We run line and mast inspection for an electricity network, and our own workshop will build the aircraft that our crews fly.
We need a six-rotor, battery-powered inspection drone that flies planned routes.

1. Carry 1.5 kg of instruments slung below: boxes up to 150 x 150 x 70 mm, fed with 12 V through an 8-pole M12 socket.
2. Hover 40 minutes with no instruments aboard.
3. Run on our stock packs: 22.2 V, 20 Ah, 90 x 218 x 44 mm, 1.81 kg, XT90 plugs.
4. Weigh no more than 12 kg without instruments, so that one person can lift it.
5. Give peak thrust of at least 1.7 times the laden weight, for gusts near towers.
6. Travel on a van shelf 1.1 x 1.25 m with 0.55 m of headroom, propellers on. Crews wear gloves and must make it ready without tools.
7. Survive a hard landing of 350 N, shared evenly left and right, or 175 N on one corner, and a 60 N fore-and-aft knock at ground level.
8. Hold its heading beside steel masts and live lines, where a compass can't be trusted.
9. Carry our action camera looking straight down: 71 x 55 x 27 mm, lens 7 mm proud, two-finger mount.
10. Let a person at the aircraft, or the pilot by radio, cut all rotors even if the autopilot has failed. Charge without opening the body.
11. Let a depot change a damaged motor or its electronics without opening the body.
12. Work outdoors in dust and light drizzle.
13. We build 60 a year. Aim for 8,000 euros each in parts and labour, without packs and camera.

The workshop is a small machine shop. It has no dust extraction for cutting carbon fibre, and it can't pay for tooling that needs thousands of parts to earn its cost.

---

**1. Lift sets the rotors**

At the brief's limits the craft weighs 12 + 1.5 = 13.5 kg, or 132 N. Peak thrust must be 1.7 x 132 = 225 N, or 37.5 N a rotor. I choose a 470 mm propeller driven directly by a 320 rpm/V outrunner. The motor gives 0.03 N m/A, so 30 A gives 0.9 N m, which I estimate at 39 N of thrust. The packs' fuses allow only 27 A and 35 N, enough up to 11.1 kg empty, so the speed controllers are set to 27 A. The arms are still sized for the full 39 N. Hover needs about 15 A laden, under the rated 20 A. Three propellers turn each way, so that their torques cancel.

A 559 mm propeller would hover on less power. Parked across the folded arms, though, its tips would pass about 10 mm from the next propeller's; the 470 mm size leaves 70 mm or more.

**2. Two packs, not three**

My mass budget is 9.4 kg. A count with laminate sheet and metal tubes comes nearer 10.8 kg, so I size for 10.8 until one is weighed. Each rotor then carries 17.7 N. The ideal power is 114 W a rotor, or 684 W for six, and I allow 1,190 W. Two packs hold 888 Wh; 90% of that lasts 40 minutes. A third pack would bring the craft to 12.6 kg, over the limit.

**3. Arms that fold down**

Folding up loses: the rotor would stand some 350 mm above a hinge that is already 384 mm high, and the shelf allows 550. Folding sideways loses too: neighbouring hinges are 206 to 226 mm apart and the arm is 392 mm long, so each arm would lie across the next.

Folding down by 60 degrees leaves the pods about 22 mm off the ground, which sets the leg length. The blades must first be turned across the arms, or they strike the ground.

Folding down also means that thrust closes the joint. The full thrust makes 39 N x 392 mm = 15.3 N m, which presses the arm's spigot up into a solid saddle. The spigot touches from 24 mm beyond the hinge, so the saddle takes at most 640 N and the 5 mm pin about 600 N.

**4. A lock for gloved hands**

A fluted acetal collar screws along the spigot, and its mouth wedges on a 10 degree cone. Five turns, or 7.5 mm, free the arm. A latch would be quicker, but it would rattle as it wore; the cone takes up wear, with 2.5 mm in hand. Disc springs pressing bronze washers on the hinge should brake the free arm with about 1.7 N m, roughly what its weight asks.

The arm tube is 25 x 23 mm aluminium 6061. At its pin hole it sees 39 N x 341 mm = 13.3 N m, or about 35 MPa before the hole concentrates it.

**5. Two thin plates instead of one**

At an arm's root the moment is 16.8 N m. A single 3 mm plate, carrying it over a width of 46 mm, would see 243 MPa, and phenolic laminate breaks near 100. I put a 3 mm plate below and a 2 mm plate above, with the root sockets between them. Their mid-planes are 47.5 mm apart, so the moment becomes a pull and push of about 355 N, or 5 MPa between the upper plate's screw holes. Phenolic is weaker than carbon laminate, but the workshop can cut it.

The packs lie on top. Between the plates they would fill 44 of the 45 mm and leave no room for the boards at the centre.

**6. One leg a side**

Each 16 x 14 mm leg stands on a 320 mm skid with rubber feet. The worst case is 175 N on one foot. It bends the leg by 26.8 N m fore and aft and 15.4 N m sideways, together 186 MPa without the tray's help. Aluminium 6061 would leave a margin of about 1.5 to yield, so legs and skids are 7075. Two prongs on each leg socket bear under the side root socket, so that a landing doesn't rest on the plate alone.

The instrument tray ties the legs together, 88 mm under the floor.

**7. Motor electronics out in the pods**

Controllers in the hull would mean opening it for repairs. Each sits instead on its pod's aluminium cover, through a thermal pad. Drop the cover, unplug, pull the leads' grommet, undo two pinch screws and a key screw, and the pod slides off.

**8. A shell without expensive tools**

The canopy is drawn from ASA sheet in a simple tool. The hull is two nylon printings; the tail half repeats the front half turned round, with a panel added. Six quarter-turn studs hold the canopy on a foam gasket. Hexagon sockets in their heads would call for a key at every change of packs, so each head is a wing, 24 mm across, for a gloved hand. Even if the receptacle's whole 70 N rubbed on the 4 mm shank, a stud would take 70 N x 2 mm = 0.14 N m to turn, or 6 N on each end of the wing. Shut, the wings lie along the hull's faces; one that points outward is open. Two posts hold up a canopy that is put on backwards, too high for its studs to catch.

**9. Heading, stopping and wiring**

- Two satellite antennas, 248 mm apart under the canopy's ridge, give the heading. A compass in one leg is only a reserve.
- A solid-state main switch conducts only while the tail's stop button and a contact in the control radio are both shut. The autopilot has no say in that loop, but the radio still draws its 5 V through the flight controller, and without it can't open its contact. It needs a feed of its own from the power board. The radio obeys two transmitters: the pilot's, and a hand-held stop that is to come with each aircraft, but isn't in the model yet. The charging socket is on the same panel as the button.
- Each arm carries two power leads and a signal pair through its tube, gripped in hull, spigot and pod. A hump and a dip in the hull pay out the slack for folding.
- The flight controller and the camera ride on silicone balls.
- A fan in the floor cools the hull and packs.

**Making, at 60 a year**

- Root sockets, spigots, pods, leg sockets, T-fittings and clamps: 6061, turned or milled, then anodised. Pockets need radii for a cutter, and slits need room for a saw.
- Plates and trays: drilled and routed phenolic sheet.
- Hull, stops, clips, brackets and cradle: printed PA12, with melted-in inserts where screws need thread.
- Covers, cap plates and drag washers: laser cut.
- Tubes: sawn from stock; a jig drills the arms, so that the motors stand square to the hinges.
- Bought: motors, controllers, propellers, radios, receiver, switch, bushes and springs.

**Assembly**

1. Screw root sockets and standoffs to the lower plate, then fit the boards, radios, fan and camera.
2. Build the landing gear with its tray and screw it underneath. Fit the computer.
3. Bond and pin each arm on the bench with its harness drawn through. Hinge it, screw on the collar, add the pod and plug in.
4. Lower the hull halves, then fit the upper plate and the main switch.
5. With the stop button struck, strap in and plug in the packs. Fit the canopy, and the propellers last.

**Check against the brief**

1. Instruments: met; a 174 x 202 mm tray, 88 mm under the floor, takes a 150 x 150 x 70 mm box, with a 12 V, 8-pole M12 socket over it.
2. Endurance: 40 minutes on paper, to be tested. With 1.5 kg aboard I expect about 33.
3. Packs: met, two in parallel. With 30 A in each motor the craft would draw 162 A at 22.2 V, just over their two 80 A fuses. If one fuse blows in a gust, so does the other, and the craft falls. The speed controllers therefore hold each motor's own current to 27 A, which draws 162 x 0.9^1.5 = 138 A at 22.2 V, or 69 A a pack. As the packs empty, this can climb to the motors' own 6 x 27 = 162 A, or 81 A a pack, so full thrust is for moments only, and the fuses must still be shown to carry that through a gust.
4. Mass: 9.4 kg budgeted, 10.8 estimated; to be weighed.
5. Thrust: 211 N at 27 A a motor against 121 N laden, 1.7 times, and enough up to 11.1 kg empty; to be tested.
6. Shelf: met, about 0.92 x 1.10 m and 0.49 m high, against 1.1 x 1.25 m and 0.55 m. Collars, folds and the canopy's wing-headed studs need no tools, but are still to be tried in gloves. Packs charge in place, and changing them takes no tools: their straps are hook and loop, and their plugs pull out.
7. Landing: legs and skids hold, with 186 MPa at worst against the 500 or so at which 7075 yields. The 60 N knock bends a leg by 60 N x 341 mm = 20.5 N m, or 123 MPa, so it holds there too. The plates are the weak spot: I estimate up to 72 MPa beside the upper plate's hatch, and 65 in the lower plate when one foot takes it all, over the 50 I allow for a lasting load. Both places need thicker sheet or a doubler, and then a proof load before flight.
8. Heading: to be tested beside a live line.
9. Camera: met, but the lens sees a skid beyond about 23 degrees to the left, and the tray beyond about 36 degrees aft. The crews must say how wide a clear view they need; a wider one means moving the camera.
10. Charging: met by the circuit. Cut-off by radio: missed if the flight controller fails so that the radio loses its 5 V, until the radio has a feed of its own; the hand-held stop needs that feed too. Cut-off at the aircraft: missed while the rotors turn. The tail's button works, but it lies inward of the two rear propellers, whose tips pass about 145 mm apart, so a hand can reach it safely only when they stand still. So a helper beside the aircraft is to carry the hand-held stop, which opens the control radio's contact on command, never on a lost signal. Until it has been shown to stop all six rotors with the autopilot dead, I count this as missed.
11. Motor change: met.
12. Dust and drizzle: not shown, to be tested. The canopy is sealed, but the motors and the floor's air openings are not, and the fan draws dust in over the boards, so its grille needs a filter.
13. Cost: not costed; parts and labour must be added up against the 8,000 euros before release. The printed hull, formed canopy, stock tubes and bought units serve it.

**Open points**

Not yet in the model that follows:

- Control radio: a 5 V feed of its own from the power board, not through the flight controller.
- Hand-held stop: the transmitter itself.
- Plates: thicker sheet or doublers where a landing loads them most.
- Fan grille: a dust filter.

To be proved before release:

- Hand-held stop: cuts all rotors with the autopilot dead.
- 27 A limit: keeps each pack's current, measured at full thrust on nearly empty packs, to what its fuse carries.
- Collars, folds and wing-headed studs: let crews make ready and change packs in gloves, without tools.

design.py (build123d, millimetres) builds the pieces and their assembly, and ends with product, the parts list, where each made piece names the folder of its shop programs. Its other words: bodies: what moves as one, the first standing still; joins: how the copies of a body hold; joints: a tree, each at 0 in the pose drawn; stops: copies that meet at the end of a range; cables: drawn only; order: each copy with the way it comes from, and how far; show: about six seconds of the product at work; carries: the load of its use; yearly: how many are made in a year; spec: the ratings, loads, sizes and flows of such a product; drives: what moves each axis; tools: tool points with their payload; balances: it walks, flies, swims or balances. Part 1 of 3:

FILE: design.py
"""Six-rotor inspection drone with folding arms. The nose points to -y."""

import functools
import math

from build123d import *


# ---------------------------------------------------------------- sizes

# Hull: an octagon; each arm leaves square to a face
ARMS = (0, 60, 120, 180, 240, 300)
SIDE, CORNER, NOSE = 154, 202, 198  # centre to the side, corner and end faces
HULL_Z, SEAM_Z, HULL_WALL = 365, 426, 2
RIM_W, GASKET_T, GASKET_SQUEEZE = 5, 3, 1.1
BOSS_W, BOSS_L, BOSS_FRONT = 52, 42, 1.5
HULL_SCREWS = [(57, 189), (145, 139), (145, 42)]  # in each quarter
HULL_POST_D, HULL_POST_H, LAP = 10, 8, 6
LIP_INSET, LIP_L, LIP_H, LIP_Y = 2.7, 30, 6, 85  # tabs on the rim centre the canopy
PLAY = 0.3  # round printed pieces

# Tail panel: stop button, arming button and charging socket
PANEL, PANEL_Z = (104, 3, 28), 397
STOP_X, STOP_D, STOP_DEPTH, ARMING_D, ARMING_DEPTH = -32, 16, 30, 7, 19
CHARGE_X, CHARGE_FLANGE, CHARGE_SCREW_X, CHARGE_DEPTH = 32, (34, 16, 4), 12.5, 16  # XT60E

# Canopy: its roof as (y, height over the seam), and the tops of its lugs
ROOF = [(-NOSE, 21), (-144, 41.5), (-36, 61.5), (144, 32), (NOSE, 21.5)]
CANOPY_SHEET, CANOPY_WALL = 2, 1.4
CANOPY_DRAFT, CANOPY_EDGE, LUG_BLEND = 1, 2.5, (1.5, 3.5)
LUG_SCREW_U, LUG_HOLE, LUG_POST_D, LUG_POST_DROP = 31, 4.2, 12, 1.6  # a captive quarter-turn stud holds each lug down on a blind post
STUD_HEAD, STUD_D, STUD_L, STUD_WIRE, STUD_WIRE_AT = (7, 1.2), 4, 12, 1.2, 9  # its cam hooks under the receptacle's spring wire
STUD_WING = (24, 2, 12)  # across, thick, and its top above the lug; a gloved hand turns it
RECEPTACLE, RETAINER_T = (8, 10), 1
SIDE_LUG, CORNER_LUG = (16, 16, 0), (15, 5.5, 10.5)  # height at the stud, fall outward, fall toward the end face

LOWER_Z, LOWER_T, FRAME_H, UPPER_T = 364, 3, 45, 2
DECK_Z = LOWER_Z + LOWER_T
UPPER_Z = DECK_Z + FRAME_H
TOP_Z = UPPER_Z + UPPER_T
STANDOFFS = [(70, 42), (27, 98)]  # in each quarter
EAR_W, EAR_L, UPPER_EAR_W = 46, 12, 44
HATCH, NOTCH_W, NOTCH_Y = (112, 84), 96, (-134, 146)  # openings of the upper plate: over the flight controller, the camera and the fan

# Fold joint. u runs outward from the hull's face; s runs along the arm, from above the hinge
HINGE_U, HINGE_Z, HINGE_DROP = 24, 384, 16
DIHEDRAL, FOLD = 3, 60  # the pods would meet the ground at 66; folded, with the blades across the arms, it stands on its skids
PIN_D, PIN_L, PIN_PRESS = 5, 45, 0.02
BUSH_D, BUSH_L, BUSH_PRESS, BUSH_PLAY = 7, 10, 0.06, 0.04  # three bushes fill the gap between the cheeks, which shut them in
DISC, DISC_FREE, DISC_FITTED, DRAG_WASHER_T = (14, 7.2, 0.8), 1.1, 0.9, 1  # DIN 2093 A14: 700 N on each side brakes the hinge with 1.7 N m
DRAG_WASHER_BORE = 7.6  # it floats on the bush, so that its flat can lie on the socket's web
CHEEK_Z = 402
CHEEK = [(2, DECK_Z), (28.5, DECK_Z), (40, CHEEK_Z), (7.5, CHEEK_Z)]
SOCKET_W, SOCKET_TAIL, FORK_W = 40, -32, 28
SOCKET_SCREWS = [(u, v) for u in (-27.5, -7) for v in (-17, 17)]
SOCKET_WINDOW, SOCKET_WINDOW_U = (30, 26, 6), -13
CHEEK_BORE, CHEEK_BORE_AT = (8, 30), (13.5, 20)  # for lightness
WEB_S, SHOULDER_S, NOSE_S = -7.5, 17, 33
SADDLE_D, CABLE_BORE, GROMMET_BORE, GROMMET_L, GRIP_L = 28.2, 21, 18, 4, 6  # an XT60 plug, 17.6 across its corners, passes
POWER_LEAD, SIGNAL_LEAD = (3.5, 3, -4.5), (2, 0, -0.5)  # diameter, and place in the gripping grommets
NOSE_D, NOSE_TAPER = 40, 10  # the collar's mouth wedges on this cone
NOSE_LIFT = 0.2  # the nose lies above the arm's axis, so that the collar bears on its crown and draws the spigot up into the saddle
THREAD_D, THREAD_PITCH, THREAD_S, THREAD_END = 36, 1.5, 33.5, 47  # M36 x 1.5
SPIGOT_D, SPIGOT_END, KNUCKLE_R, HEEL_S, HEEL_L, HEEL_BEVEL = 28, 74, 6, 15, 8, 4
KNUCKLE_W, SADDLE_DROP = SADDLE_D - 2 * (DISC_FITTED + DRAG_WASHER_T), (SADDLE_D - SPIGOT_D) / 2
BARREL_D, CROWN_S = 27.4, 24  # the spigot is relieved over the hinge, and touches the saddle only from here outward
LAND_D, LAND_END = 32.3, 60
SEAL_S, SEAL_D, SEAL_CORD, SEAL_GROOVE = 57.5, 30, 1.5, 2  # squeezed 13%, with silicone grease
CROSS_PIN_S, CROSS_PIN_D, CROSS_PIN_L, CROSS_PIN_SUNK = 51, 3, 8, 0.5  # through one wall only, so that the leads' plugs pass
COLLAR_D, COLLAR_END_D, COLLAR_PLAY = 46, 32, 0.3
COLLAR_S, COLLAR_TAPER_S, COLLAR_END = 26, 53, 72
GRIP_END, COLLAR_BODY_D = 47, 45  # the fluted grip stands proud of the body
TAKE_UP = 2.5  # the collar can go this much further before any shoulder meets
COLLAR_THREAD, COLLAR_RELIEF, COLLAR_TURNS = (NOSE_S + TAKE_UP, 46), (THREAD_END + TAKE_UP, 36.4), 5
FLUTES, FLUTE_S, FLUTE_L, FLUTE_R, FLUTE_DEPTH = 28, 35, 10, 3, 0.5

# Arm tube and pod; the pod's origin is where the rotor's axis meets the arm's
ROTOR_S = 392
TUBE_D, TUBE_WALL, TUBE_S, TUBE_L, BOND_BORE = 25, 1, 8, 345, 25.2
CLAMP_PLAY = 0.15  # of a tube in its clamp, before the screws close it
POD_D, POD_WALL, POD_BOTTOM, POD_RIM, POD_BEVEL = 75, 1.5, -20, 26.5, 0.8
POD_FLOOR, POD_FLOOR_T = 16, 2.5
SLEEVE_D, SLEEVE_L, SLEEVE_BLEND, SLEEVE_BORE = 33, 90, 6, TUBE_D + CLAMP_PLAY
PINCH_AT, PINCH_DROP, PINCH_W, PINCH_T, PINCH_BLEND = (54, 80), 26, 25, 8, 8
KEY_TURN, KEY_L, KEY_HOLE, KEY_SEAT = 150, 5, 3.1, (6.5, 0.4)  # a screw between the lugs keys the pod to the tube
SLIT_W, POD_SAW_D, POD_SAW_AT = 1.5, 50, (-58, -36)
COVER_T, COVER_SCREW_R, COVER_LOBE_R, COVER_LOBE_H = 1, 32, 3.5, 6
POD_VENT_R, POD_VENT_D, POD_CENTRE_D, LEAD_SLOT_L = 25, 15, 15, 24  # one vent is a slot, which the motor's plug passes
ESC, ESC_SCREW_X, ESC_PAD_T = (50, 36, 9.5), 18, 0.5
POD_PLUG, MOTOR_PLUG, SMALL_PLUG_H, SMALL_SOCKET_L = (15.5, 16), (20, 16), 8.3, 8  # XT60 and MR60

# Motor, size 6008, from its base up
BELL_D, BELL_BOTTOM, BELL_RIM, HUB_D, HUB_Z, SPOKES = 68, 6.5, 25, 20, 29, 8
STATOR_D, STATOR_Z, STATOR_H, SLOTS, POLES, AIR_GAP = 60, 10, 8, 24, 28, 0.5
BASE_D, BASE_T, BASE_TUBE_D, BASE_TUBE_H, MOTOR_PCD = 32, 6, 19, 22, 25  # four M3 on 25
SHAFT_D, BEARING_D, BEARING_W, BEARING_Z = 6, 15, 5, (2.5, 17)  # 696 bearings
PILOT_D, PROP_SCREW_X = 4, 6  # propeller seat: 4 mm pilot, two M3 at 12

# Propeller, 18.5 x 6.3 inch. Sections: radius, leading edge ahead of the axis, its height, chord, pitch angle, thickness
PROP_D, PROP_HUB, CAP = 470, (34, 17, 4.5), (22, 12, 2)
BLADE = [(12, 6, 3.4, 12, 1, 3.4), (24, 7, 3.8, 15, 4, 3.6), (42, 8, 4.5, 26, 14, 3.8), (62, 9, 5, 39, 16, 4), (85, 10, 5.5, 43, 15, 4),
         (120, 10, 5.5, 38, 12, 3.2), (160, 9, 5, 30, 9, 2.6), (200, 7, 4.5, 20, 7, 1.8), (224, 5, 4, 12, 6, 1.2), (PROP_D / 2, 3, 3.5, 7, 6, 0.8)]
PROP_ANGLES = dict(zip(ARMS, (116, 94, 88, 62, 97, 81)))
ANTICLOCKWISE, CLOCKWISE = ARMS[::2], ARMS[1::2]  # three of each hand, so that the torques cancel

# Landing gear; lengths along the leg count from the skid's axis
TRACK, SPLAY = 370, 15.5
LEG_D, LEG_WALL, LEG_FOOT, LEG_L = 16, 1, 10, 348
SKID_L, FOOT_D, FOOT_L, FOOT_CAP_L, FOOT_END, FOOT_GRIP = 320, 24, 60, 20, 3, 1
TEE_D, TEE_L, TEE_H, TEE_SCREW_H, TEE_EAR_R, TEE_BORE = 22, 42, 33, 27, 4.5, LEG_D + CLAMP_PLAY
TEE_RISE, TEE_SLIT_Z = 1, 14  # the barrel lies above the skid's axis, 2 clear of the ground; the slit leaves the stem's root whole
EAR_Y, EAR_R, EAR_X, EAR_GAP = 15, 4, 6, 1  # pinch ears of the T-fittings and the tray clamps
CLAMP_D, CLAMP_AT, CLAMP_H = 21, 235, 16
LEG_SOCKET, LEG_BOSS_D, LEG_BOSS_L, LEG_BORE = (12, 92, 8), 22, 36, LEG_D + CLAMP_PLAY
LEG_FLANGE_X, LEG_BLEND = 7, 5.5
PRONG_W, PRONG_DEPTH, PRONG_KNEE, PRONG_REACH = 10, 20, 32, 53  # two prongs carry a landing past the plate, into the side root socket
PRONG_SEAT = (6.5, 8)  # spot face for a prong's screw, and its depth under the plate
COMPASS, COMPASS_AT, COMPASS_WAY = (13.8, 30), 150, 8  # the compass lies in the left leg, 200 and more from the packs and their leads
LEG_SCREWS = [(8, y) for y in (-40, 40)]
LEG_PINCH_Y, LEG_PINCH_Z, LEG_SAW_D, LEG_SAW_AT = 14.5, (-31.5, -24), 32, (23, -18)
TRAY, TRAY_Z, TRAY_CORNER = (174, 202, 2), 274, 8
TRAY_SLOT, TRAY_SLOTS_AT, TRAY_SCREW, TRAY_SINK = (44, 4), (43, 75), (79, 32), 6.8
BRACKET_HEAD, BRACKET_FOOT, BRACKET_T, BRACKET_KEEL = (14, 32), (-40, 80), 6, 14

# Equipment between the plates
BOARD_R, BOARD_T, BOARD_LIFT, BOARD_SCREW, BOARD_HOLE = 56, 1.6, 6, (45, 26), 3.2
BOARD_Z = DECK_Z + BOARD_LIFT
XT60, XT60_R, XT60_PITCH, XT60_HOLE, XT60_PLUG_L = (15.5, 8.3), 47, 7.2, 2.7, 16
MAIN_PAD, MAIN_HOLE, SUPPLY_OUT, REGULATOR_OUT = (9, 49), 4.8, (-7, -46), (8, -46)
ARM_CLIP_R, ARM_CLIP, ARM_CLIP_SCREW_R, ARM_CLIP_PEG_R, LEAD_GRIP = (60, 85), (5, 13, 6), 64, 76, 0.2  # from and to; comb's thickness, width, foot's height
DAMPER_D, DAMPER_BALL, DAMPER_H, DAMPER_TAP, DAMPER_WALL = 8, 12, 15, 4, 0.7
CONTROLLER_TRAY, CONTROLLER, TAPE_T = (100, 62, 2), (44, 60, 13), 1
PORT, PORT_PITCH = (5, 8, 4.3), 11  # side-entry latching sockets
CONTROLLER_TRAY_Z = BOARD_Z + BOARD_T + DAMPER_H
CONTROLLER_Z = CONTROLLER_TRAY_Z + CONTROLLER_TRAY[2] + TAPE_T
COMPUTER_AT, COMPUTER_HOLES, COMPUTER_LIFT, COMPUTER_GAP = (109, 62), (49, 58), 5, 18  # 40-pin single-board computer
RECEIVER_AT, RECEIVER = (-110, -74), (40, 54, 14)
RADIO_AT, RADIO = (-110, 80), (44, 64, 16)
REGULATOR_AT, REGULATOR = (110, -70), (30, 46, 14)
UNIT_SCREW_INSET = 5
MAIN_LEAD_D, MAIN_LEAD_Z, CLIP_Y, CLIP = 6.5, 394.5, 84, (30, 8)
FAN_AT, FAN, FAN_HOLES = (0, 160), (40, 40, 10), 32
PAYLOAD_AT, PAYLOAD_D, PAYLOAD_H = (0, -96), 12, 12  # M12 socket over the tray
LINK_AT, LINK, SMA_D, SMA_H = [(-44, 150), (132, -31)], (9, 45), 6.35, 10  # the control link's antennas hang under the floor, on SMA bulkheads
VENTS_AT, VENT = (104, -118), (26, 3)
CAMERA_AT, CAMERA, LENS_AT, LENS = (0, -160, 377), (71, 55, 27), (19, -11), (31, 7)
FINGER_Y, FINGER_R, FINGER_T, FINGER_PITCH, FINGERS_OUT = 37, 7.5, 3, 6.4, 8.8  # two-finger camera mount; its M5 screw bends the fingers shut
CRADLE_T, CRADLE_DAMPERS = 3, [(x, y) for x in (-45, 45) for y in (-20, 30)]

# Equipment on the upper plate
PACK, PACK_X, PACK_Y, PACK_PAD_T = (90, 218, 44), 45.5, -9, 4  # 24 cells of size 21700, four wide, three long and two high
PACK_PAD, PACK_PADS_AT = (14, 52), [(14, 72), (81, 72)]  # in each quarter; the fan's air passes between them
STRAP_Y, STRAP_W, STRAP_T = 62, 20, 1
PACK_STOP, PACK_STOP_X, PACK_STOP_SCREW_X, PACK_PLAY, CANOPY_KEY = (30, 12, 14), 70, 9, 0.5, (8, 8, 53.5)
SWITCH_Y, SWITCH, SWITCH_SCREW_X, SWITCH_EAR_T, SWITCH_WINDOW = 120, (64, 32, 20), 37, 3, (46, 24)
XT90, XT90_X, XT90_NOSE, XT90_PITCH, PACK_LEAD_X = (21, 18, 10.5), 15, 10, 11, 58
GNSS_AT, GNSS, GNSS_POST_R, GNSS_POST_H, GNSS_LOBE_R = (124, -48), (48, 12), 14, 50, 23  # one on each side under the ridge, above the packs
PATCH, PATCH_AT = (60, 15, 0.6), (95, 392)

# Holes for screws; every screw that has no nylon-insert nut is set with thread locker; none is undone to fly, charge or change packs
CLEAR = {2.5: 2.9, 3: 3.4, 4: 4.5, 5: 5.5}
INSERT_L = 4

# ---------------------------------------------------------------- places

UP = (Align.CENTER, Align.CENTER, Align.MIN)
DOWN = (Align.CENTER, Align.CENTER, Align.MAX)
FLIP = Rot(180, 0, 0)
SKID_Z = FOOT_D / 2
RIM_Z = SEAM_Z - GASKET_T + GASKET_SQUEEZE
TUBE_STOP = TUBE_S + TUBE_L - ROTOR_S
LEG_TOP = (LOWER_Z - SKID_Z) / math.cos(math.radians(SPLAY))
BRACKET_AT = (TRAY_Z - SKID_Z) / math.cos(math.radians(SPLAY))
TO_ARM = Pos(HINGE_U, 0, HINGE_Z) * Rot(0, -DIHEDRAL, 0) * Pos(0, 0, HINGE_DROP)
TO_ROOT = TO_ARM.inverse()
LEGS = (0, 180)


def quarters(*points):
    return [(sx * x, sy * y) for x, y in points for sx, sy in ((1, 1), (-1, 1), (-1, -1), (1, -1))]


def root(az):
    """On the hull's face, at floor level, with x outward."""
    return Rot(0, 0, az) * Pos(SIDE if az % 180 == 0 else CORNER, 0, 0)


def arm(az):
    return root(az) * TO_ARM


def pod(az):
    return arm(az) * Pos(ROTOR_S, 0, 0)


def motor(az):
    return pod(az) * Pos(0, 0, POD_FLOOR)


def rotor(az):
    return motor(az) * Rot(0, 0, PROP_ANGLES[az])


def leg(az, along=0):
    return Rot(0, 0, az) * Pos(TRACK / 2, 0, SKID_Z) * Rot(0, -SPLAY, 0) * Pos(0, 0, along)


def level(az, along):
    """On the leg's axis, with z plumb."""
    return leg(az, along) * Rot(0, SPLAY, 0)


def lug_top(az):
    """On the canopy's outside at a lug's stud, with z square to the lug."""
    height, outward, sideways = SIDE_LUG if az % 180 == 0 else CORNER_LUG
    return root(az) * Pos(LUG_SCREW_U, 0, SEAM_Z + height) * Rot(-sideways if az % 180 == 60 else sideways, outward, 0)


def panel(x):
    """On the outside of the tail's wall, with z outward."""
    return Pos(x, NOSE, PANEL_Z) * Rot(-90, 0, 0)


def at(place, x=0, y=0, z=0):
    return tuple(round(v, 3) for v in (place * Pos(x, y, z)).position)


def way(place, x=0, y=0, z=0):
    return tuple(round(v, 6) for v in (place * Pos(x, y, z)).position - place.position)


def under(z, *points):
    return [Pos(x, y, z) * FLIP for x, y in points]


def over(z, *points):
    return [Pos(x, y, z) for x, y in points]


def polar(radius, *angles):
    return [(radius * math.cos(math.radians(a)), radius * math.sin(math.radians(a))) for a in angles]


def octagon(inset=0):
    side, corner, nose = SIDE - inset, CORNER - inset, NOSE - inset
    c, s = polar(1, ARMS[1])[0]
    a, b = (side, (corner - side * c) / s), ((corner - nose * s) / c, nose)
    half = [(a[0], -a[1]), a, b, (-b[0], b[1])]
    return half + [(-x, -y) for x, y in half]


def hull_plan(inset=0, front=None):
    """The hull's outline with its six bosses."""
    with BuildSketch() as plan:
        Polygon(*octagon(inset), align=None)
        with Locations(*[root(az) for az in ARMS]):
            Rectangle(2 * (BOSS_L - (front or inset)), BOSS_W - 2 * inset)
    return plan.sketch


def turned(points, axis):
    """A solid of revolution from (along, diameter) points."""
    with BuildPart() as part:
        with BuildSketch(Plane.XZ):
            Polygon(*[(a, d / 2) if axis == Axis.X else (d / 2, a) for a, d in points], align=None)
        revolve(axis=axis)
    return part.part


SOCKET_HOLES = [at(root(az), u, v)[:2] for az in ARMS for u, v in SOCKET_SCREWS]
LEG_HOLES = [at(level(az, LEG_TOP), x, y)[:2] for az in LEGS for x, y in LEG_SCREWS]
PRONG_HOLES = [at(root(az), u, v)[:2] for az in LEGS for u, v in SOCKET_SCREWS[:2]]  # the leg sockets share these with the root sockets
MOTOR_SCREWS = polar(MOTOR_PCD / 2, 45, 135, 225, 315)
COVER_SCREWS = polar(COVER_SCREW_R, 0, 120, 240)
POD_VENTS = polar(POD_VENT_R, *range(-30, 270, 60))
COMPUTER_SCREWS = [(COMPUTER_AT[0] + x, COMPUTER_AT[1] + y) for x, y in quarters((COMPUTER_HOLES[0] / 2, COMPUTER_HOLES[1] / 2))]
UNIT_SCREWS = [(x, y + k * (size[1] / 2 - UNIT_SCREW_INSET))
               for (x, y), size in ((RECEIVER_AT, RECEIVER), (RADIO_AT, RADIO), (REGULATOR_AT, REGULATOR)) for k in (-1, 1)]
FAN_SCREWS = [(FAN_AT[0] + x, FAN_AT[1] + y) for x, y in quarters((FAN_HOLES / 2, FAN_HOLES / 2))]
CRADLE_SCREWS = [(CAMERA_AT[0] + x, CAMERA_AT[1] + y) for x, y in CRADLE_DAMPERS]
GNSS_PLACES = [Pos(k * GNSS_AT[0], GNSS_AT[1]) * Rot(0, 0, az) for k, az in zip((1, -1), LEGS)]
GNSS_TAPS = polar(GNSS_POST_R, 0, 120, 240)
GNSS_SCREWS = [at(place, x, y)[:2] for place in GNSS_PLACES for x, y in GNSS_TAPS]
SWITCH_SCREWS = [(k * SWITCH_SCREW_X, SWITCH_Y) for k in (-1, 1)]
STANDOFF_PLACES = quarters(*STANDOFFS) + SWITCH_SCREWS
REAR_STOPS, FRONT_STOPS = ([Pos(k * PACK_STOP_X, PACK_Y, TOP_Z) * Rot(0, 0, az) * Pos(0, PACK[1] / 2 + PACK_PLAY) for k in (-1, 1)] for az in (0, 180))
STOP_TAPS = [(k * PACK_STOP_SCREW_X, PACK_STOP[1] / 2) for k in (-1, 1)]
STOP_SCREWS = [at(place, x, y)[:2] for place in REAR_STOPS + FRONT_STOPS for x, y in STOP_TAPS]
ARM_CLIP_SCREWS = polar(ARM_CLIP_SCREW_R, *ARMS)
ARM_LEAD_Z = BOARD_Z + BOARD_T + XT60[1] / 2
LIPS = [Pos(0, -NOSE) * Rot(0, 0, 90), Pos(-SIDE, -LIP_Y), Pos(SIDE, -LIP_Y) * Rot(0, 0, 180)]  # of the front half, with x inward
CLIP_SCREWS = [(k * MAIN_PAD[0], CLIP_Y) for k in (-1, 1)]
HULL_HOLES = [(x, y) for x, y in quarters(*HULL_SCREWS) if y < 0]  # of the front half

# ---------------------------------------------------------------- shell


def canopy_form(inset):
    """The canopy as a solid, inset from its outside, running on below the seam. Dome and lugs are sharp cores, offset to round their edges."""
    below, high = 16, max(h for _, h in ROOF)
    core, skirt = inset + CANOPY_EDGE - below * math.tan(math.radians(CANOPY_DRAFT)), Plane.XY.offset(SEAM_Z - below / 2)
    with BuildPart() as form:
        with BuildSketch(Plane.XY.offset(SEAM_Z - below)):
            Polygon(*octagon(core), align=None)
        extrude(amount=below + high, taper=CANOPY_DRAFT)
        for (y0, h0), (y1, h1) in zip(ROOF, ROOF[1:]):
            split(bisect_by=Plane((0, y0, SEAM_Z + h0), z_dir=(0, h0 - h1, y1 - y0)).offset(-inset - CANOPY_EDGE), keep=Keep.BOTTOM)
        offset(amount=CANOPY_EDGE)
        split(bisect_by=skirt, keep=Keep.TOP)
        for az in ARMS:
            with BuildPart():
                with BuildSketch(Plane(root(az)).offset(SEAM_Z - below)):
                    with Locations((BOSS_L / 2 - 10, 0)):
                        Rectangle(BOSS_L + 20 - 2 * core, BOSS_W - 2 * core)
                extrude(amount=high, taper=CANOPY_DRAFT)
                split(bisect_by=Plane(lug_top(az)).offset(-inset - CANOPY_EDGE), keep=Keep.BOTTOM)
                offset(amount=CANOPY_EDGE)
                split(bisect_by=skirt, keep=Keep.TOP)
            fillet([e for e in form.edges(Select.NEW) if e.center().Z > SEAM_Z - below / 4], LUG_BLEND[inset > 0])
    return form.part


def make_canopy():
    with BuildPart() as canopy:
        add(canopy_form(0))
        add(canopy_form(CANOPY_WALL), mode=Mode.SUBTRACT)
        split(bisect_by=Plane.XY.offset(SEAM_Z), keep=Keep.TOP)
        with Locations(*[lug_top(az) for az in ARMS]):
            Cylinder(LUG_HOLE / 2, 4 * CANOPY_WALL, mode=Mode.SUBTRACT)
    return canopy.part


def make_gasket():
    """Foam, drawn at its free height; the canopy's edge sinks into it."""
    with BuildPart() as gasket:
        with BuildSketch() as plan:
            add(hull_plan(0.2))
            fillet(plan.vertices(), CANOPY_EDGE)
            add(hull_plan(RIM_W), mode=Mode.SUBTRACT)
            with Locations(*[Rot(0, 0, az) * lip * Pos(LIP_INSET - 0.1, 0) for az in LEGS for lip in LIPS]):
                Rectangle(RIM_W, LIP_L + 2, align=(Align.MIN, Align.CENTER), mode=Mode.SUBTRACT)
        extrude(amount=GASKET_T)
    return gasket.part


@functools.cache
def make_hull_half():
    """The front half with the right boss; the halves meet in the corners beside the side bosses."""
    own, joint = (240, 300, 0), BOSS_W / 2
    with BuildPart() as hull:
        with BuildSketch(Plane.XY.offset(HULL_Z)):
            add(hull_plan())
            add(hull_plan(HULL_WALL, BOSS_FRONT), mode=Mode.SUBTRACT)
        extrude(amount=RIM_Z - HULL_Z)
        # rim for the gasket, and a deck in each boss
        with BuildSketch(Plane.XY.offset(RIM_Z)):
            add(hull_plan())
            Polygon(*octagon(RIM_W), align=None, mode=Mode.SUBTRACT)
        extrude(amount=-HULL_WALL)
        # posts that stand on the lower plate, each tied to the wall
        with BuildSketch(Plane.XY.offset(DECK_Z)):
            with Locations(*HULL_HOLES):
                Circle(HULL_POST_D / 2)
            with Locations(*[(x + math.copysign(4, x), y - 4) for x, y in HULL_HOLES]):
                Rectangle(HULL_POST_D, HULL_POST_D)
            Polygon(*octagon(HULL_WALL / 2), align=None, mode=Mode.INTERSECT)
        extrude(amount=HULL_POST_H)
        with Locations(*[(x, y, DECK_Z) for x, y in HULL_HOLES]):
            Cylinder(2, HULL_POST_H - 1.5, align=UP, mode=Mode.SUBTRACT)
        with BuildSketch(Plane.XY.offset(HULL_Z)):
            Polygon((-2 * SIDE, -2 * NOSE), (2 * SIDE, -2 * NOSE), (2 * SIDE, joint), (0, joint), (0, -joint - PLAY), (-2 * SIDE, -joint - PLAY), align=None)
        extrude(amount=RIM_Z - HULL_Z, mode=Mode.INTERSECT)
        for az in own:
            # the cheeks of the root socket show below each boss, and its nose passes through an arch
            with BuildSketch(Plane(root(az) * Plane.XZ.location)):
                Polygon((CHEEK[0][0] - 2 * PLAY, HULL_Z), (BOSS_L, HULL_Z), (BOSS_L, CHEEK_Z + PLAY), (CHEEK[3][0] - PLAY, CHEEK_Z + PLAY), align=None)
            extrude(amount=BOSS_W / 2, both=True, mode=Mode.SUBTRACT)
            with BuildSketch(Plane(arm(az) * Plane.YZ.location).offset(SHOULDER_S - 2)):
                Circle(NOSE_D / 2 + 2 * PLAY)
                Rectangle(NOSE_D + 4 * PLAY, NOSE_D / 2, align=(Align.CENTER, Align.MAX))
            extrude(amount=8, mode=Mode.SUBTRACT)
            # a notch in the rim lets the upper plate lift out
            with Locations(root(az) * Pos(-HULL_WALL, 0, RIM_Z)):
                Box(RIM_W, UPPER_EAR_W + 1, HULL_WALL, align=(Align.MAX, Align.CENTER, Align.MAX), mode=Mode.SUBTRACT)
            # post under the canopy's lug
            with BuildPart():
                with Locations(lug_top(az) * Pos(0, 0, -LUG_POST_DROP)):
                    Cylinder(LUG_POST_D / 2, 20, align=DOWN)
                    Cylinder(RECEPTACLE[0] / 2, RETAINER_T + RECEPTACLE[1], align=DOWN, mode=Mode.SUBTRACT)
                split(bisect_by=Plane.XY.offset(RIM_Z - HULL_WALL / 2), keep=Keep.TOP)
        with Locations(*[lip * Pos(LIP_INSET, 0, RIM_Z) for lip in LIPS]):
            Box(RIM_W - LIP_INSET, LIP_L, SEAM_Z + LIP_H - RIM_Z, align=(Align.MIN, Align.CENTER, Align.MIN))
        chamfer([e for e in hull.edges(Select.LAST).group_by(Axis.Z)[-1] if e.length > LIP_L / 2], 0.8)
        # a strip backs the other half's free end, whose rim is notched for it
        with BuildSketch(Plane.XY.offset(DECK_Z + 1)):
            with Locations((SIDE - HULL_WALL - PLAY, joint - HULL_WALL)):
                Rectangle(RIM_W - HULL_WALL - PLAY, LAP + HULL_WALL, align=(Align.MAX, Align.MIN))
                Rectangle(HULL_WALL, HULL_WALL, align=(Align.CENTER, Align.MIN))
        extrude(amount=RIM_Z - DECK_Z - 1)
        with Locations((HULL_WALL - SIDE, -joint, RIM_Z)):
            Box(RIM_W, LAP + PLAY, HULL_WALL, align=(Align.MIN, Align.MAX, Align.MAX), mode=Mode.SUBTRACT)
    return hull.part


def make_tail_half():
    """The other half, with a thicker panel in its end wall."""
    with BuildPart() as tail:
        add(make_hull_half(), rotation=(0, 0, 180))
        with Locations(panel(0)):
            Box(PANEL[0], PANEL[2], PANEL[1], align=DOWN)
        for x, d in ((STOP_X, STOP_D + PLAY), (0, ARMING_D + PLAY), *[(CHARGE_X + k * CHARGE_SCREW_X, CLEAR[3]) for k in (-1, 1)]):
            with Locations(panel(x)):
                Cylinder(d / 2, PANEL[1], align=DOWN, mode=Mode.SUBTRACT)
        with Locations(panel(CHARGE_X)):
            Box(XT60[0] + 2 * PLAY, XT60[1] + 2 * PLAY, PANEL[1], align=DOWN, mode=Mode.SUBTRACT)
    return tail.part



LOWER_DRILLED = {
    CLEAR[2.5]: COMPUTER_SCREWS,
    CLEAR[3]: (SOCKET_HOLES + STANDOFF_PLACES + quarters(*HULL_SCREWS, BOARD_SCREW) + UNIT_SCREWS + CLIP_SCREWS + FAN_SCREWS + CRADLE_SCREWS + ARM_CLIP_SCREWS
               + polar(ARM_CLIP_PEG_R, *ARMS)),
    CLEAR[4]: LEG_HOLES,
    6.5: LINK_AT,
    COMPASS_WAY: [at(leg(LEGS[1], LEG_TOP))[:2]],
    PAYLOAD_D + 0.2: [PAYLOAD_AT],
}
UPPER_DRILLED = {CLEAR[3]: SOCKET_HOLES + STANDOFF_PLACES + GNSS_SCREWS + STOP_SCREWS}


def make_lower_plate():
    with BuildPart() as plate:
        with BuildSketch() as plan:
            Polygon(*octagon(HULL_WALL + PLAY), align=None)
            with Locations(*[root(az) for az in ARMS]):
                Rectangle(2 * EAR_L, EAR_W)
            fillet(plan.vertices(), 1.6)
            # camera window, fan grille and air outlets
            with Locations((CAMERA_AT[0] + LENS_AT[0], CAMERA_AT[1] + LENS_AT[1])):
                RectangleRounded(LENS[0] + 4, LENS[0] + 4, 5, mode=Mode.SUBTRACT)
            with Locations(FAN_AT, *[(k * VENTS_AT[0], VENTS_AT[1]) for k in (-1, 1)]):
                with GridLocations(0, 2 * VENT[1] + 1, 1, 4):
                    SlotOverall(VENT[0], VENT[1] + 1, mode=Mode.SUBTRACT)
        extrude(amount=LOWER_T)
        for d, places in LOWER_DRILLED.items():
            with Locations(*places):
                Hole(d / 2)
    return plate.part


def make_upper_plate():
    half = [(-HULL_WALL - 0.5, UPPER_EAR_W / 2), (-RIM_W - 4, UPPER_EAR_W / 2), (-EAR_L - 8, EAR_W / 2 + 5)]
    reach = [at(root(az), u, v)[:2] for az in ARMS for u, v in [(u, -v) for u, v in half[::-1]] + half]
    with BuildPart() as plate:
        with BuildSketch() as plan:
            Polygon(*reach, align=None)
            # notches reach the camera, and lead the fan's air up to the packs and down again to the outlets
            with Locations(*[(0, y + math.copysign(NOTCH_W / 2, y)) for y in NOTCH_Y]):
                Rectangle(NOTCH_W, NOTCH_W, mode=Mode.SUBTRACT)
            with Locations(*GNSS_PLACES):
                Circle(GNSS_LOBE_R)
            fillet(plan.vertices(), 3)
            # windows for service, for lightness and for the leads, and slots for the straps; the main switch passes its window endwise
            RectangleRounded(*HATCH, 12, mode=Mode.SUBTRACT)
            with Locations((0, SWITCH_Y)):
                RectangleRounded(*SWITCH_WINDOW, 3, mode=Mode.SUBTRACT)
            with Locations((-108, 70), (108, 70)):
                RectangleRounded(16, 50, 6, mode=Mode.SUBTRACT)
            with Locations(*GNSS_PLACES):
                Circle(5, mode=Mode.SUBTRACT)
            with Locations(*quarters((PACK_X + PACK[0] / 2 + STRAP_T / 2, STRAP_Y))):
                SlotOverall(STRAP_W + 5, 4, rotation=90, mode=Mode.SUBTRACT)
        extrude(amount=UPPER_T)
        with Locations(*UPPER_DRILLED[CLEAR[3]]):
            Hole(CLEAR[3] / 2)
    return plate.part


def make_controller_tray():
    with BuildPart() as tray:
        with BuildSketch():
            RectangleRounded(*CONTROLLER_TRAY[:2], 5)
            with Locations((-36, 0), (36, 0)):
                RectangleRounded(16, 36, 4, mode=Mode.SUBTRACT)
        extrude(amount=CONTROLLER_TRAY[2])
        with Locations(*quarters(BOARD_SCREW)):
            Hole(CLEAR[3] / 2)
    return tray.part


def make_power_board():
    with BuildPart() as board:
        with BuildSketch():
            RegularPolygon(BOARD_R, 6, major_radius=False, rotation=30)
        extrude(amount=BOARD_T)
        with Locations(*quarters(BOARD_SCREW)):
            Hole(BOARD_HOLE / 2)
        with Locations(*[Rot(0, 0, az) * Pos(XT60_R, k * XT60_PITCH / 2) for az in ARMS for k in (-1, 1)]):
            Hole(XT60_HOLE / 2)
        with Locations(*[(k * MAIN_PAD[0], MAIN_PAD[1]) for k in (-1, 1)]):
            Hole(MAIN_HOLE / 2)
    return board.part


def make_camera_cradle():
    """In the camera's coordinates: a frame on four dampers, with the three fingers of the camera's mount."""
    z, pivot = DECK_Z + DAMPER_H - CAMERA_AT[2], (FINGER_Y, CAMERA[2] / 2)
    (x, y0), (_, y1) = CRADLE_DAMPERS[-2:]
    with BuildPart() as cradle:
        with BuildSketch(Plane.XY.offset(z)):
            with Locations((0, y0 - 6)):
                RectangleRounded(2 * x + 12, FINGER_Y + 17 - y0 + 6, 4, align=(Align.CENTER, Align.MIN))
            with Locations((0, CAMERA[1] / 2 + 2)):
                RectangleRounded(CAMERA[0] + 6, 2 * CAMERA[1], 2, align=(Align.CENTER, Align.MAX), mode=Mode.SUBTRACT)
        extrude(amount=CRADLE_T)
        with BuildSketch(Plane.YZ):
            with Locations(pivot):
                Circle(FINGER_R)
                Rectangle(2 * FINGER_R, pivot[1] - z - 1, align=(Align.CENTER, Align.MAX))
                Circle(CLEAR[5] / 2, mode=Mode.SUBTRACT)
        extrude(amount=FINGERS_OUT, both=True)
        with Locations(*[(k * FINGER_PITCH / 2, FINGER_Y, z) for k in (-1, 1)]):
            Box(FINGER_PITCH - FINGER_T, 2 * FINGER_R + 1, 3 * FINGER_R, align=UP, mode=Mode.SUBTRACT)
        # a pocket holds the nut
        with BuildSketch(Plane(Pos(0, *pivot) * Rot(0, 90, 0) * FLIP).offset(FINGERS_OUT)):
            Circle(FINGER_R - 0.5)
            RegularPolygon((LOCK_NUT[5][0] + PLAY) / 2, 6, major_radius=False, mode=Mode.SUBTRACT)
        extrude(amount=4)
        with Locations(*CRADLE_DAMPERS):
            Hole(CLEAR[3] / 2)
    return cradle.part


def make_lead_clip():
    """The two battery leads snap into it, so that they don't shake their solder joints."""
    eye = MAIN_LEAD_Z - DECK_Z
    with BuildPart() as clip:
        with BuildSketch(Plane.XZ):
            Rectangle(CLIP[0], eye + 4, align=(Align.CENTER, Align.MIN))
            with Locations(*[(k * MAIN_PAD[0], eye) for k in (-1, 1)]):
                Circle(MAIN_LEAD_D / 2, mode=Mode.SUBTRACT)
                Rectangle(MAIN_LEAD_D - 1.5, MAIN_LEAD_D, align=(Align.CENTER, Align.MIN), mode=Mode.SUBTRACT)
            with Locations((0, eye / 2 + 2)):
                SlotOverall(CLIP[0] - 8, 12, mode=Mode.SUBTRACT)
        extrude(amount=CLIP[1] / 2, both=True)
        with Locations(*[(x, 0) for x, _ in CLIP_SCREWS]):
            Cylinder(2, INSERT_L + 3, align=UP, mode=Mode.SUBTRACT)
    return clip.part


def make_arm_clip():
    """An arm's three leads snap into its comb and are gripped there, so that folding doesn't pull at their plugs. From the hull's centre, with x outward."""
    (inner, outer), (thick, wide, foot), eye = ARM_CLIP_R, ARM_CLIP, ARM_LEAD_Z - DECK_Z
    with BuildPart() as clip:
        with BuildSketch():
            with Locations(((inner + outer) / 2, 0)):
                RectangleRounded(outer - inner, 8, 1)
        extrude(amount=foot)
        with BuildSketch(Plane.YZ.offset(outer)):
            Rectangle(wide, eye + 9, align=(Align.CENTER, Align.MIN))
            for d, y, z, turn in ((POWER_LEAD[0], XT60_PITCH / 2, eye, 0), (POWER_LEAD[0], -XT60_PITCH / 2, eye, 180), (SIGNAL_LEAD[0], 0, eye + 6.5, 90)):
                with Locations(Pos(y, z) * Rot(0, 0, turn)):
                    Circle((d - LEAD_GRIP) / 2, mode=Mode.SUBTRACT)
                    Rectangle(wide, 0.7 * d, align=(Align.MIN, Align.CENTER), mode=Mode.SUBTRACT)
        extrude(amount=-thick)
        with Locations((ARM_CLIP_PEG_R, 0)):
            Cylinder((CLEAR[3] - PLAY) / 2, LOWER_T - 0.5, align=DOWN)
        with Locations((ARM_CLIP_SCREW_R, 0)):
            Hole(2)
    return clip.part


def make_pack_stop():
    """The end of a pack bears on its face, at y = 0."""
    wide, deep, high = PACK_STOP
    with BuildPart() as stop:
        with BuildSketch(Plane.YZ):
            Polygon((0, 0), (deep, 0), (deep, high - 6), (4, high), (1, high), (0, high - 1), align=None)
        extrude(amount=wide / 2, both=True)
        with Locations(*STOP_TAPS):
            Cylinder(2, INSERT_L + 2, align=UP, mode=Mode.SUBTRACT)
    return stop.part


def make_key_stop():
    """A pack stop with a post that only the higher front of the roof clears: a canopy that is turned round stands on it, 8 too high for its studs."""
    with BuildPart() as stop:
        add(make_pack_stop())
        Box(*CANOPY_KEY, align=(Align.CENTER, Align.MIN, Align.MIN))
        chamfer(stop.edges().group_by(Axis.Z)[-1], 1)
    return stop.part


# ---------------------------------------------------------------- fold joint, in the arm's coordinates

ROOT_SIDE = Plane(TO_ROOT * Plane.XZ.location)
HINGE = Pos(0, 0, -HINGE_DROP) * Rot(90, 0, 0)
SOCKET_TAPS = [TO_ROOT * Pos(u, v, z) * turn for z, turn in ((DECK_Z, FLIP), (UPPER_Z, Rot())) for u, v in SOCKET_SCREWS]
CHEEK_BORES = [TO_ROOT * Pos(CHEEK_BORE_AT[0], k * CHEEK_BORE_AT[1], DECK_Z) * FLIP for k in (-1, 1)]
SOCKET_TAP_DEPTH, FORK_S = 8, -12


def cone(s, lift=0):
    """A point of the collar's cone, or of one whose axis is lifted and whose crown touches it."""
    return s, NOSE_D - 2 * lift - 2 * (s - COLLAR_S) * math.tan(math.radians(NOSE_TAPER))


NOSE_OUTSIDE = [(SHOULDER_S, NOSE_D - 2 * NOSE_LIFT), cone(COLLAR_S, NOSE_LIFT), cone(NOSE_S - 0.5, NOSE_LIFT), (NOSE_S, cone(NOSE_S, NOSE_LIFT)[1] - 1)]
NOSE_MOUTH = [(NOSE_S, SADDLE_D + 1), (NOSE_S - 1, SADDLE_D - 1)]


def make_root_socket():
    with BuildPart() as socket:
        with BuildSketch(ROOT_SIDE) as side:
            roof = [at(TO_ARM, s, 0, h)[::2] for s, h in ((SHOULDER_S + 2, NOSE_D / 2), (SHOULDER_S - 2, NOSE_D / 2), (WEB_S, SADDLE_D / 2 + 3))]
            Polygon((SOCKET_TAIL, DECK_Z), CHEEK[1], (BOSS_L, HINGE_Z), *roof, (CHEEK[0][0], UPPER_Z), (SOCKET_TAIL, UPPER_Z), align=None)
            fillet([v for v in side.vertices() if abs(v.X - CHEEK[0][0]) < 0.01], 10)
            with Locations((SOCKET_WINDOW_U, DECK_Z + FRAME_H / 2)):
                RectangleRounded(*SOCKET_WINDOW, mode=Mode.SUBTRACT)
        extrude(amount=SOCKET_W / 2, both=True)
        with BuildSketch(ROOT_SIDE):
            Polygon(*CHEEK, align=None)
        extrude(amount=BOSS_W / 2, both=True)
        split(bisect_by=Plane.YZ.offset(SHOULDER_S), keep=Keep.BOTTOM)
        with Locations((0, 0, NOSE_LIFT)):
            add(turned([(SHOULDER_S, 0), *NOSE_OUTSIDE, (NOSE_S, 0)], Axis.X))
            add(turned([(NOSE_S, 0), *NOSE_MOUTH, (NOSE_MOUTH[1][0], CABLE_BORE), (FORK_S, CABLE_BORE), (FORK_S, 0)], Axis.X), mode=Mode.SUBTRACT)
        # saddle, open underneath for the arm to swing out; the spigot touches its crown
        with BuildSketch(Plane.YZ.offset(WEB_S)):
            with Locations((0, -SADDLE_DROP)):
                Circle(SADDLE_D / 2)
                Rectangle(SADDLE_D, FRAME_H, align=(Align.CENTER, Align.MAX))
        extrude(amount=NOSE_S - WEB_S, mode=Mode.SUBTRACT)
        # forked tail
        with BuildSketch(Plane.YZ.offset(FORK_S)):
            Rectangle(FORK_W, 2 * FRAME_H)
        extrude(amount=-2 * FRAME_H, mode=Mode.SUBTRACT)
        with Locations(HINGE):
            Cylinder((PIN_D - PIN_PRESS) / 2, BOSS_W, mode=Mode.SUBTRACT)
        with Locations(*SOCKET_TAPS):
            Cylinder(1.5, SOCKET_TAP_DEPTH, align=DOWN, mode=Mode.SUBTRACT)
        with Locations(*CHEEK_BORES):
            Cylinder(CHEEK_BORE[0] / 2, CHEEK_BORE[1], align=DOWN, mode=Mode.SUBTRACT)
    return socket.part


SPIGOT_OUTSIDE = [(0, BARREL_D), (CROWN_S, BARREL_D), (CROWN_S, SPIGOT_D),
                  (THREAD_S, SPIGOT_D), (THREAD_S, THREAD_D), (THREAD_END - 1, THREAD_D), (THREAD_END, THREAD_D - 2), (THREAD_END, LAND_D),
                  (SEAL_S - SEAL_GROOVE / 2, LAND_D), (SEAL_S - SEAL_GROOVE / 2, SEAL_D), (SEAL_S + SEAL_GROOVE / 2, SEAL_D), (SEAL_S + SEAL_GROOVE / 2, LAND_D),
                  (LAND_END - 0.4, LAND_D), (LAND_END, LAND_D - 0.8), (LAND_END, SPIGOT_D), (SPIGOT_END - 0.4, SPIGOT_D), (SPIGOT_END, SPIGOT_D - 0.8)]
HEEL_Z = (WEB_S - (HEEL_S - HEEL_L) * math.cos(math.radians(FOLD))) / math.sin(math.radians(FOLD)) - HINGE_DROP  # it meets the socket's web when folded
SPIGOT_INSIDE = [(SPIGOT_END, BOND_BORE + 0.8), (SPIGOT_END - 0.4, BOND_BORE), (TUBE_S, BOND_BORE), (TUBE_S, CABLE_BORE), (-KNUCKLE_R, CABLE_BORE)]
CROSS_PIN = Pos(CROSS_PIN_S, 0, LAND_D / 2)


def make_arm_spigot():
    with BuildPart() as spigot:
        with BuildSketch(Plane.XZ) as knuckle:
            top, bottom = KNUCKLE_R - HINGE_DROP, -KNUCKLE_R - HINGE_DROP
            Polygon((0, 0), (0, top), (-KNUCKLE_R, top), (-KNUCKLE_R, bottom), (HEEL_S - HEEL_L, bottom), (HEEL_S - HEEL_L, HEEL_Z), (HEEL_S, HEEL_Z), (HEEL_S, 0),
                    align=None)
            fillet(knuckle.vertices().group_by(Axis.X)[0].sort_by(Axis.Y)[0], KNUCKLE_R)
        extrude(amount=KNUCKLE_W / 2, both=True)
        chamfer(spigot.edges().filter_by(Axis.X).group_by(Axis.Z)[0], HEEL_BEVEL)
        add(turned([(0, 0), *SPIGOT_OUTSIDE, (SPIGOT_END, 0)], Axis.X))
        add(turned([(SPIGOT_END, 0), *SPIGOT_INSIDE, (-KNUCKLE_R, 0)], Axis.X), mode=Mode.SUBTRACT)
        with Locations(HINGE):
            Cylinder(BUSH_D / 2, SPIGOT_D, mode=Mode.SUBTRACT)
        with Locations(CROSS_PIN):
            Cylinder((CROSS_PIN_D - PIN_PRESS) / 2, CROSS_PIN_L, align=DOWN, mode=Mode.SUBTRACT)
    return spigot.part


def make_drag_washer():
    """Its flat lies against the socket's web, so that it and its disc spring stand still and the knuckle rubs on its face."""
    half = -WEB_S
    with BuildPart() as washer:
        with BuildSketch() as plan:
            Circle(half)
            Rectangle(half, 2 * half, align=(Align.MAX, Align.CENTER))
            fillet(plan.vertices().group_by(Axis.X)[0], 0.5)
            Circle(DRAG_WASHER_BORE / 2, mode=Mode.SUBTRACT)
        extrude(amount=DRAG_WASHER_T)
    return washer.part


COLLAR_INSIDE = [(COLLAR_S, NOSE_D + 0.6), cone(COLLAR_S + 0.4), cone(COLLAR_THREAD[0]), (COLLAR_THREAD[0], THREAD_D), (COLLAR_THREAD[1], THREAD_D),
                 (COLLAR_THREAD[1], COLLAR_RELIEF[1]), COLLAR_RELIEF, (COLLAR_RELIEF[0], LAND_D + 1.5), (COLLAR_RELIEF[0] + 1.5, LAND_D + COLLAR_PLAY),
                 (LAND_END + TAKE_UP, LAND_D + COLLAR_PLAY), (LAND_END + TAKE_UP, SPIGOT_D + COLLAR_PLAY), (COLLAR_END, SPIGOT_D + COLLAR_PLAY)]
COLLAR_WAIST = ((COLLAR_TAPER_S + COLLAR_END) / 2, (COLLAR_BODY_D + COLLAR_END_D) / 2)  # where its shoulder turns into its neck


def make_lock_collar():
    with BuildPart() as collar:
        with BuildSketch(Plane.XZ):
            with BuildLine():
                half = lambda *points: [(s, d / 2) for s, d in points]
                Polyline(*half((COLLAR_TAPER_S, COLLAR_BODY_D), (GRIP_END + 0.5, COLLAR_BODY_D), (GRIP_END, COLLAR_D), (COLLAR_S + 1, COLLAR_D), (COLLAR_S, COLLAR_D - 2),
                               *COLLAR_INSIDE, (COLLAR_END, COLLAR_END_D)))
                TangentArc(*half((COLLAR_TAPER_S, COLLAR_BODY_D), COLLAR_WAIST), tangent=(1, 0))
                TangentArc(*half((COLLAR_END, COLLAR_END_D), COLLAR_WAIST), tangent=(-1, 0))
            make_face()
        revolve(axis=Axis.X)
        with BuildSketch(Plane.YZ.offset(FLUTE_S)):
            with PolarLocations(COLLAR_D / 2 + FLUTE_R - FLUTE_DEPTH, FLUTES):
                Circle(FLUTE_R)
        extrude(amount=FLUTE_L, mode=Mode.SUBTRACT)
    return collar.part

def tube(d, wall, length):
    with BuildPart() as part:
        with BuildSketch():
            Circle(d / 2)
            Circle(d / 2 - wall, mode=Mode.SUBTRACT)
        extrude(amount=length)
    return part.part


POD_KEY = Pos(-sum(PINCH_AT) / 2, 0, 0) * Rot(KEY_TURN, 0, 0) * Pos(0, 0, SLEEVE_D / 2)
TUBE_KEY = Pos(ROTOR_S - TUBE_S, 0, 0) * POD_KEY


def make_arm_tube():
    with BuildPart() as part:
        with BuildSketch(Plane.YZ):
            Circle(TUBE_D / 2)
            Circle(TUBE_D / 2 - TUBE_WALL, mode=Mode.SUBTRACT)
        extrude(amount=TUBE_L)
        with Locations((CROSS_PIN_S - TUBE_S, 0, 0)):
            Cylinder(KEY_HOLE / 2, TUBE_D, align=UP, mode=Mode.SUBTRACT)
        with Locations(TUBE_KEY):
            Cylinder(KEY_HOLE / 2, SLEEVE_D / 2, align=DOWN, mode=Mode.SUBTRACT)
    return part.part


# ---------------------------------------------------------------- pod

COVER_Z = POD_BOTTOM + COVER_T
ESC_Z = COVER_Z + ESC_PAD_T
PINCH_SEAT, PINCH_BORE, CUTTER_ROOM = 7.5, 6.2, 5.5


def make_motor_pod():
    with BuildPart() as part:
        with BuildSketch(Plane.XY.offset(POD_BOTTOM - SLEEVE_BLEND)):
            Circle(POD_D / 2)
        extrude(amount=POD_RIM - POD_BOTTOM + SLEEVE_BLEND)
        with BuildSketch(Plane.YZ):
            Circle(SLEEVE_D / 2)
        extrude(amount=-SLEEVE_L)
        fillet([e for e in part.edges() if e.geom_type == GeomType.BSPLINE], SLEEVE_BLEND)
        split(bisect_by=Plane.XY.offset(POD_BOTTOM), keep=Keep.TOP)
        # bevel round the lower rim
        add(turned([(POD_BOTTOM, POD_D - 2 * POD_BEVEL), (POD_BOTTOM + POD_BEVEL + 0.2, POD_D + 0.4), (POD_BOTTOM, POD_D + 2 * POD_BEVEL + 0.8)], Axis.Z), mode=Mode.SUBTRACT)
        # pinch lugs under the sleeve
        for x in PINCH_AT:
            with BuildPart():
                with BuildSketch(Plane.YZ.offset(-x)) as lug:
                    Circle(SLEEVE_D / 2)
                    Rectangle(PINCH_W, PINCH_DROP + PINCH_T, align=(Align.CENTER, Align.MAX))
                    fillet([v for v in lug.vertices() if -SLEEVE_D / 2 < v.Y < -1], PINCH_BLEND)
                extrude(amount=PINCH_T / 2, both=True)
                with BuildSketch(Plane.XZ):
                    with Locations((-x, -PINCH_DROP / 2)):
                        SlotCenterToCenter(PINCH_DROP, PINCH_T, rotation=90)
                extrude(amount=SLEEVE_D, both=True, mode=Mode.INTERSECT)
        # the motor's well above the floor, the controller's room below it
        with BuildSketch(Plane.XY.offset(POD_FLOOR)):
            Circle(POD_D / 2 - POD_WALL)
        extrude(amount=POD_RIM - POD_FLOOR, mode=Mode.SUBTRACT)
        with BuildSketch(Plane.XY.offset(COVER_Z)):
            Circle(POD_D / 2 - POD_WALL)
            with PolarLocations(COVER_SCREW_R + COVER_LOBE_R, len(COVER_SCREWS)):
                SlotCenterToCenter(2 * COVER_LOBE_R, 2 * COVER_LOBE_R, mode=Mode.SUBTRACT)
            offset(amount=-CUTTER_ROOM)
            offset(amount=CUTTER_ROOM)
        extrude(amount=COVER_LOBE_H, mode=Mode.SUBTRACT)
        with BuildSketch(Plane.XY.offset(COVER_Z + COVER_LOBE_H)):
            Circle(POD_D / 2 - POD_WALL)
        extrude(amount=POD_FLOOR - POD_FLOOR_T - COVER_Z - COVER_LOBE_H, mode=Mode.SUBTRACT)
        with BuildSketch(Plane.XY.offset(POD_BOTTOM)):
            Circle(POD_D / 2 - POD_WALL)
        extrude(amount=COVER_T, mode=Mode.SUBTRACT)
        with BuildSketch(Plane.XY.offset(POD_FLOOR)):
            Circle(POD_CENTRE_D / 2)
            with Locations(*POD_VENTS):
                Circle(POD_VENT_D / 2)
            with Locations((0, -POD_VENT_R)):
                SlotOverall(LEAD_SLOT_L, POD_VENT_D)
            with Locations(*MOTOR_SCREWS):
                Circle(CLEAR[3] / 2)
        extrude(amount=-POD_FLOOR_T, mode=Mode.SUBTRACT)
        with Locations(*[(x, y, COVER_Z) for x, y in COVER_SCREWS]):
            Cylinder(1.5, COVER_LOBE_H, align=UP, mode=Mode.SUBTRACT)
        # seat of the tube, and the cable way behind its shoulder
        add(turned([(-SLEEVE_L, 0), (-SLEEVE_L, SLEEVE_BORE + 1), (0.5 - SLEEVE_L, SLEEVE_BORE), (TUBE_STOP, SLEEVE_BORE), (TUBE_STOP, CABLE_BORE),
                    (-COVER_SCREW_R, CABLE_BORE), (-COVER_SCREW_R, 0)], Axis.X), mode=Mode.SUBTRACT)
        with BuildSketch(Plane.XZ):
            with Locations((POD_SAW_AT[0] - SLEEVE_L / 2, POD_SAW_AT[1])):
                SlotCenterToCenter(SLEEVE_L, POD_SAW_D)
        extrude(amount=SLIT_W / 2, both=True, mode=Mode.SUBTRACT)
        with Locations(POD_KEY):
            Cylinder(1.5, SLEEVE_D / 2, mode=Mode.SUBTRACT)
            Cylinder(KEY_SEAT[0] / 2, KEY_SEAT[1], align=DOWN, mode=Mode.SUBTRACT)
        with Locations(*[Pos(-x, 0, -PINCH_DROP) * Rot(-90, 0, 0) for x in PINCH_AT]):
            Cylinder(1.5, PINCH_W, mode=Mode.SUBTRACT)
            Cylinder(CLEAR[3] / 2, PINCH_W, align=UP, mode=Mode.SUBTRACT)
            with Locations((0, 0, PINCH_SEAT)):
                Cylinder(PINCH_BORE / 2, PINCH_W, align=UP, mode=Mode.SUBTRACT)
    return part.part


def make_pod_cover():
    with BuildPart() as cover:
        with BuildSketch():
            Circle(POD_D / 2 - POD_WALL - 0.2)
            with Locations(*COVER_SCREWS, (-ESC_SCREW_X, 0), (ESC_SCREW_X, 0)):
                Circle(CLEAR[3] / 2, mode=Mode.SUBTRACT)
            # vents that also drain
            with Locations((3, -POD_VENT_R + 2), (3, POD_VENT_R - 2)):
                SlotOverall(28, 6, mode=Mode.SUBTRACT)
        extrude(amount=COVER_T)
    return cover.part


def make_cap_plate():
    with BuildPart() as cap:
        with BuildSketch():
            SlotOverall(*CAP[:2])
            with Locations((-PROP_SCREW_X, 0), (PROP_SCREW_X, 0)):
                Circle(CLEAR[3] / 2, mode=Mode.SUBTRACT)
            Circle(PILOT_D / 2, mode=Mode.SUBTRACT)
        extrude(amount=CAP[2])
    return cap.part


# ---------------------------------------------------------------- motor and propeller, bought

MAGNET_R = STATOR_D / 2 + AIR_GAP
BELL_BORE = BELL_D - 3


def make_motor_base():
    with BuildPart() as base:
        add(turned([(0, BEARING_D), (0, BASE_D), (BASE_T, BASE_D), (BASE_T, BASE_TUBE_D + 2), (STATOR_Z, BASE_TUBE_D + 2), (STATOR_Z, BASE_TUBE_D),
                    (BASE_TUBE_H, BASE_TUBE_D), (BASE_TUBE_H, BEARING_D), (BEARING_Z[1], BEARING_D), (BEARING_Z[1], BEARING_D - 2),
                    (BEARING_Z[0] + BEARING_W, BEARING_D - 2), (BEARING_Z[0] + BEARING_W, BEARING_D)], Axis.Z))
        with Locations(*MOTOR_SCREWS):
            Hole(1.5)
    return base.part


def make_motor_stator():
    with BuildPart() as stator:
        with BuildSketch(Plane.XY.offset(STATOR_Z)):
            Circle(STATOR_D / 2)
            Circle(STATOR_D / 2 - 1, mode=Mode.SUBTRACT)
            with PolarLocations(STATOR_D / 2, SLOTS, start_angle=180 / SLOTS):
                Rectangle(4, 1.6, mode=Mode.SUBTRACT)
            with PolarLocations(STATOR_D / 2 - 5.5, SLOTS):
                Rectangle(10, 2.4)
            Circle(STATOR_D / 2 - 9)
            Circle(BASE_TUBE_D / 2, mode=Mode.SUBTRACT)
            with PolarLocations(15, 6):
                Circle(3.5, mode=Mode.SUBTRACT)
        extrude(amount=STATOR_H)
    return stator.part


def make_motor_winding():
    """Twenty-four coils and the ring of wire that links them."""
    with BuildPart() as winding:
        with PolarLocations(STATOR_D / 2 - 5, SLOTS):
            with Locations((0, 0, STATOR_Z + STATOR_H / 2)):
                Box(7, 5, STATOR_H + 5)
                Box(7, 2.4, STATOR_H, mode=Mode.SUBTRACT)
        with BuildSketch(Plane.XY.offset(STATOR_Z - 2.5)):
            Circle(STATOR_D / 2 - 7.5)
            Circle(STATOR_D / 2 - 9.5, mode=Mode.SUBTRACT)
        extrude(amount=2)
    return winding.part


def make_motor_bell():
    with BuildPart() as bell:
        add(turned([(BASE_TUBE_H + 1, 0), (BASE_TUBE_H + 1, BELL_D), (BELL_RIM, BELL_D), (BELL_RIM, BELL_BORE - 1), (HUB_Z - 1.5, HUB_D), (HUB_Z, HUB_D), (HUB_Z, 0)], Axis.Z))
        with BuildSketch(Plane.XY.offset(BASE_TUBE_H)) as windows:
            Circle(BELL_BORE / 2 - 1)
            Circle(HUB_D / 2 + 2, mode=Mode.SUBTRACT)
            with PolarLocations(BELL_D / 4, SPOKES):
                Rectangle(BELL_D / 2, 4.5, mode=Mode.SUBTRACT)
            fillet(windows.vertices(), 1.5)
        extrude(amount=HUB_Z, mode=Mode.SUBTRACT)
        add(turned([(BELL_BOTTOM, BELL_BORE), (BELL_BOTTOM, BELL_D), (BASE_TUBE_H + 1, BELL_D), (BASE_TUBE_H + 1, BELL_BORE)], Axis.Z))
        with Locations((0, 0, BASE_TUBE_H)):
            Cylinder(SHAFT_D / 2 + 1.2, 1, align=UP)
        Hole(SHAFT_D / 2)
        with Locations((-PROP_SCREW_X, 0, HUB_Z), (PROP_SCREW_X, 0, HUB_Z)):
            Hole(1.5)
    return bell.part


def make_motor_magnets():
    """Twenty-eight magnets in their spacer ring."""
    with BuildPart() as magnets:
        with BuildSketch(Plane.XY.offset(STATOR_Z - 1)):
            Circle(BELL_BORE / 2)
            Circle(MAGNET_R, mode=Mode.SUBTRACT)
            with PolarLocations(MAGNET_R, POLES):
                Rectangle(3, 1.2, mode=Mode.SUBTRACT)
        extrude(amount=STATOR_H + 2)
    return magnets.part
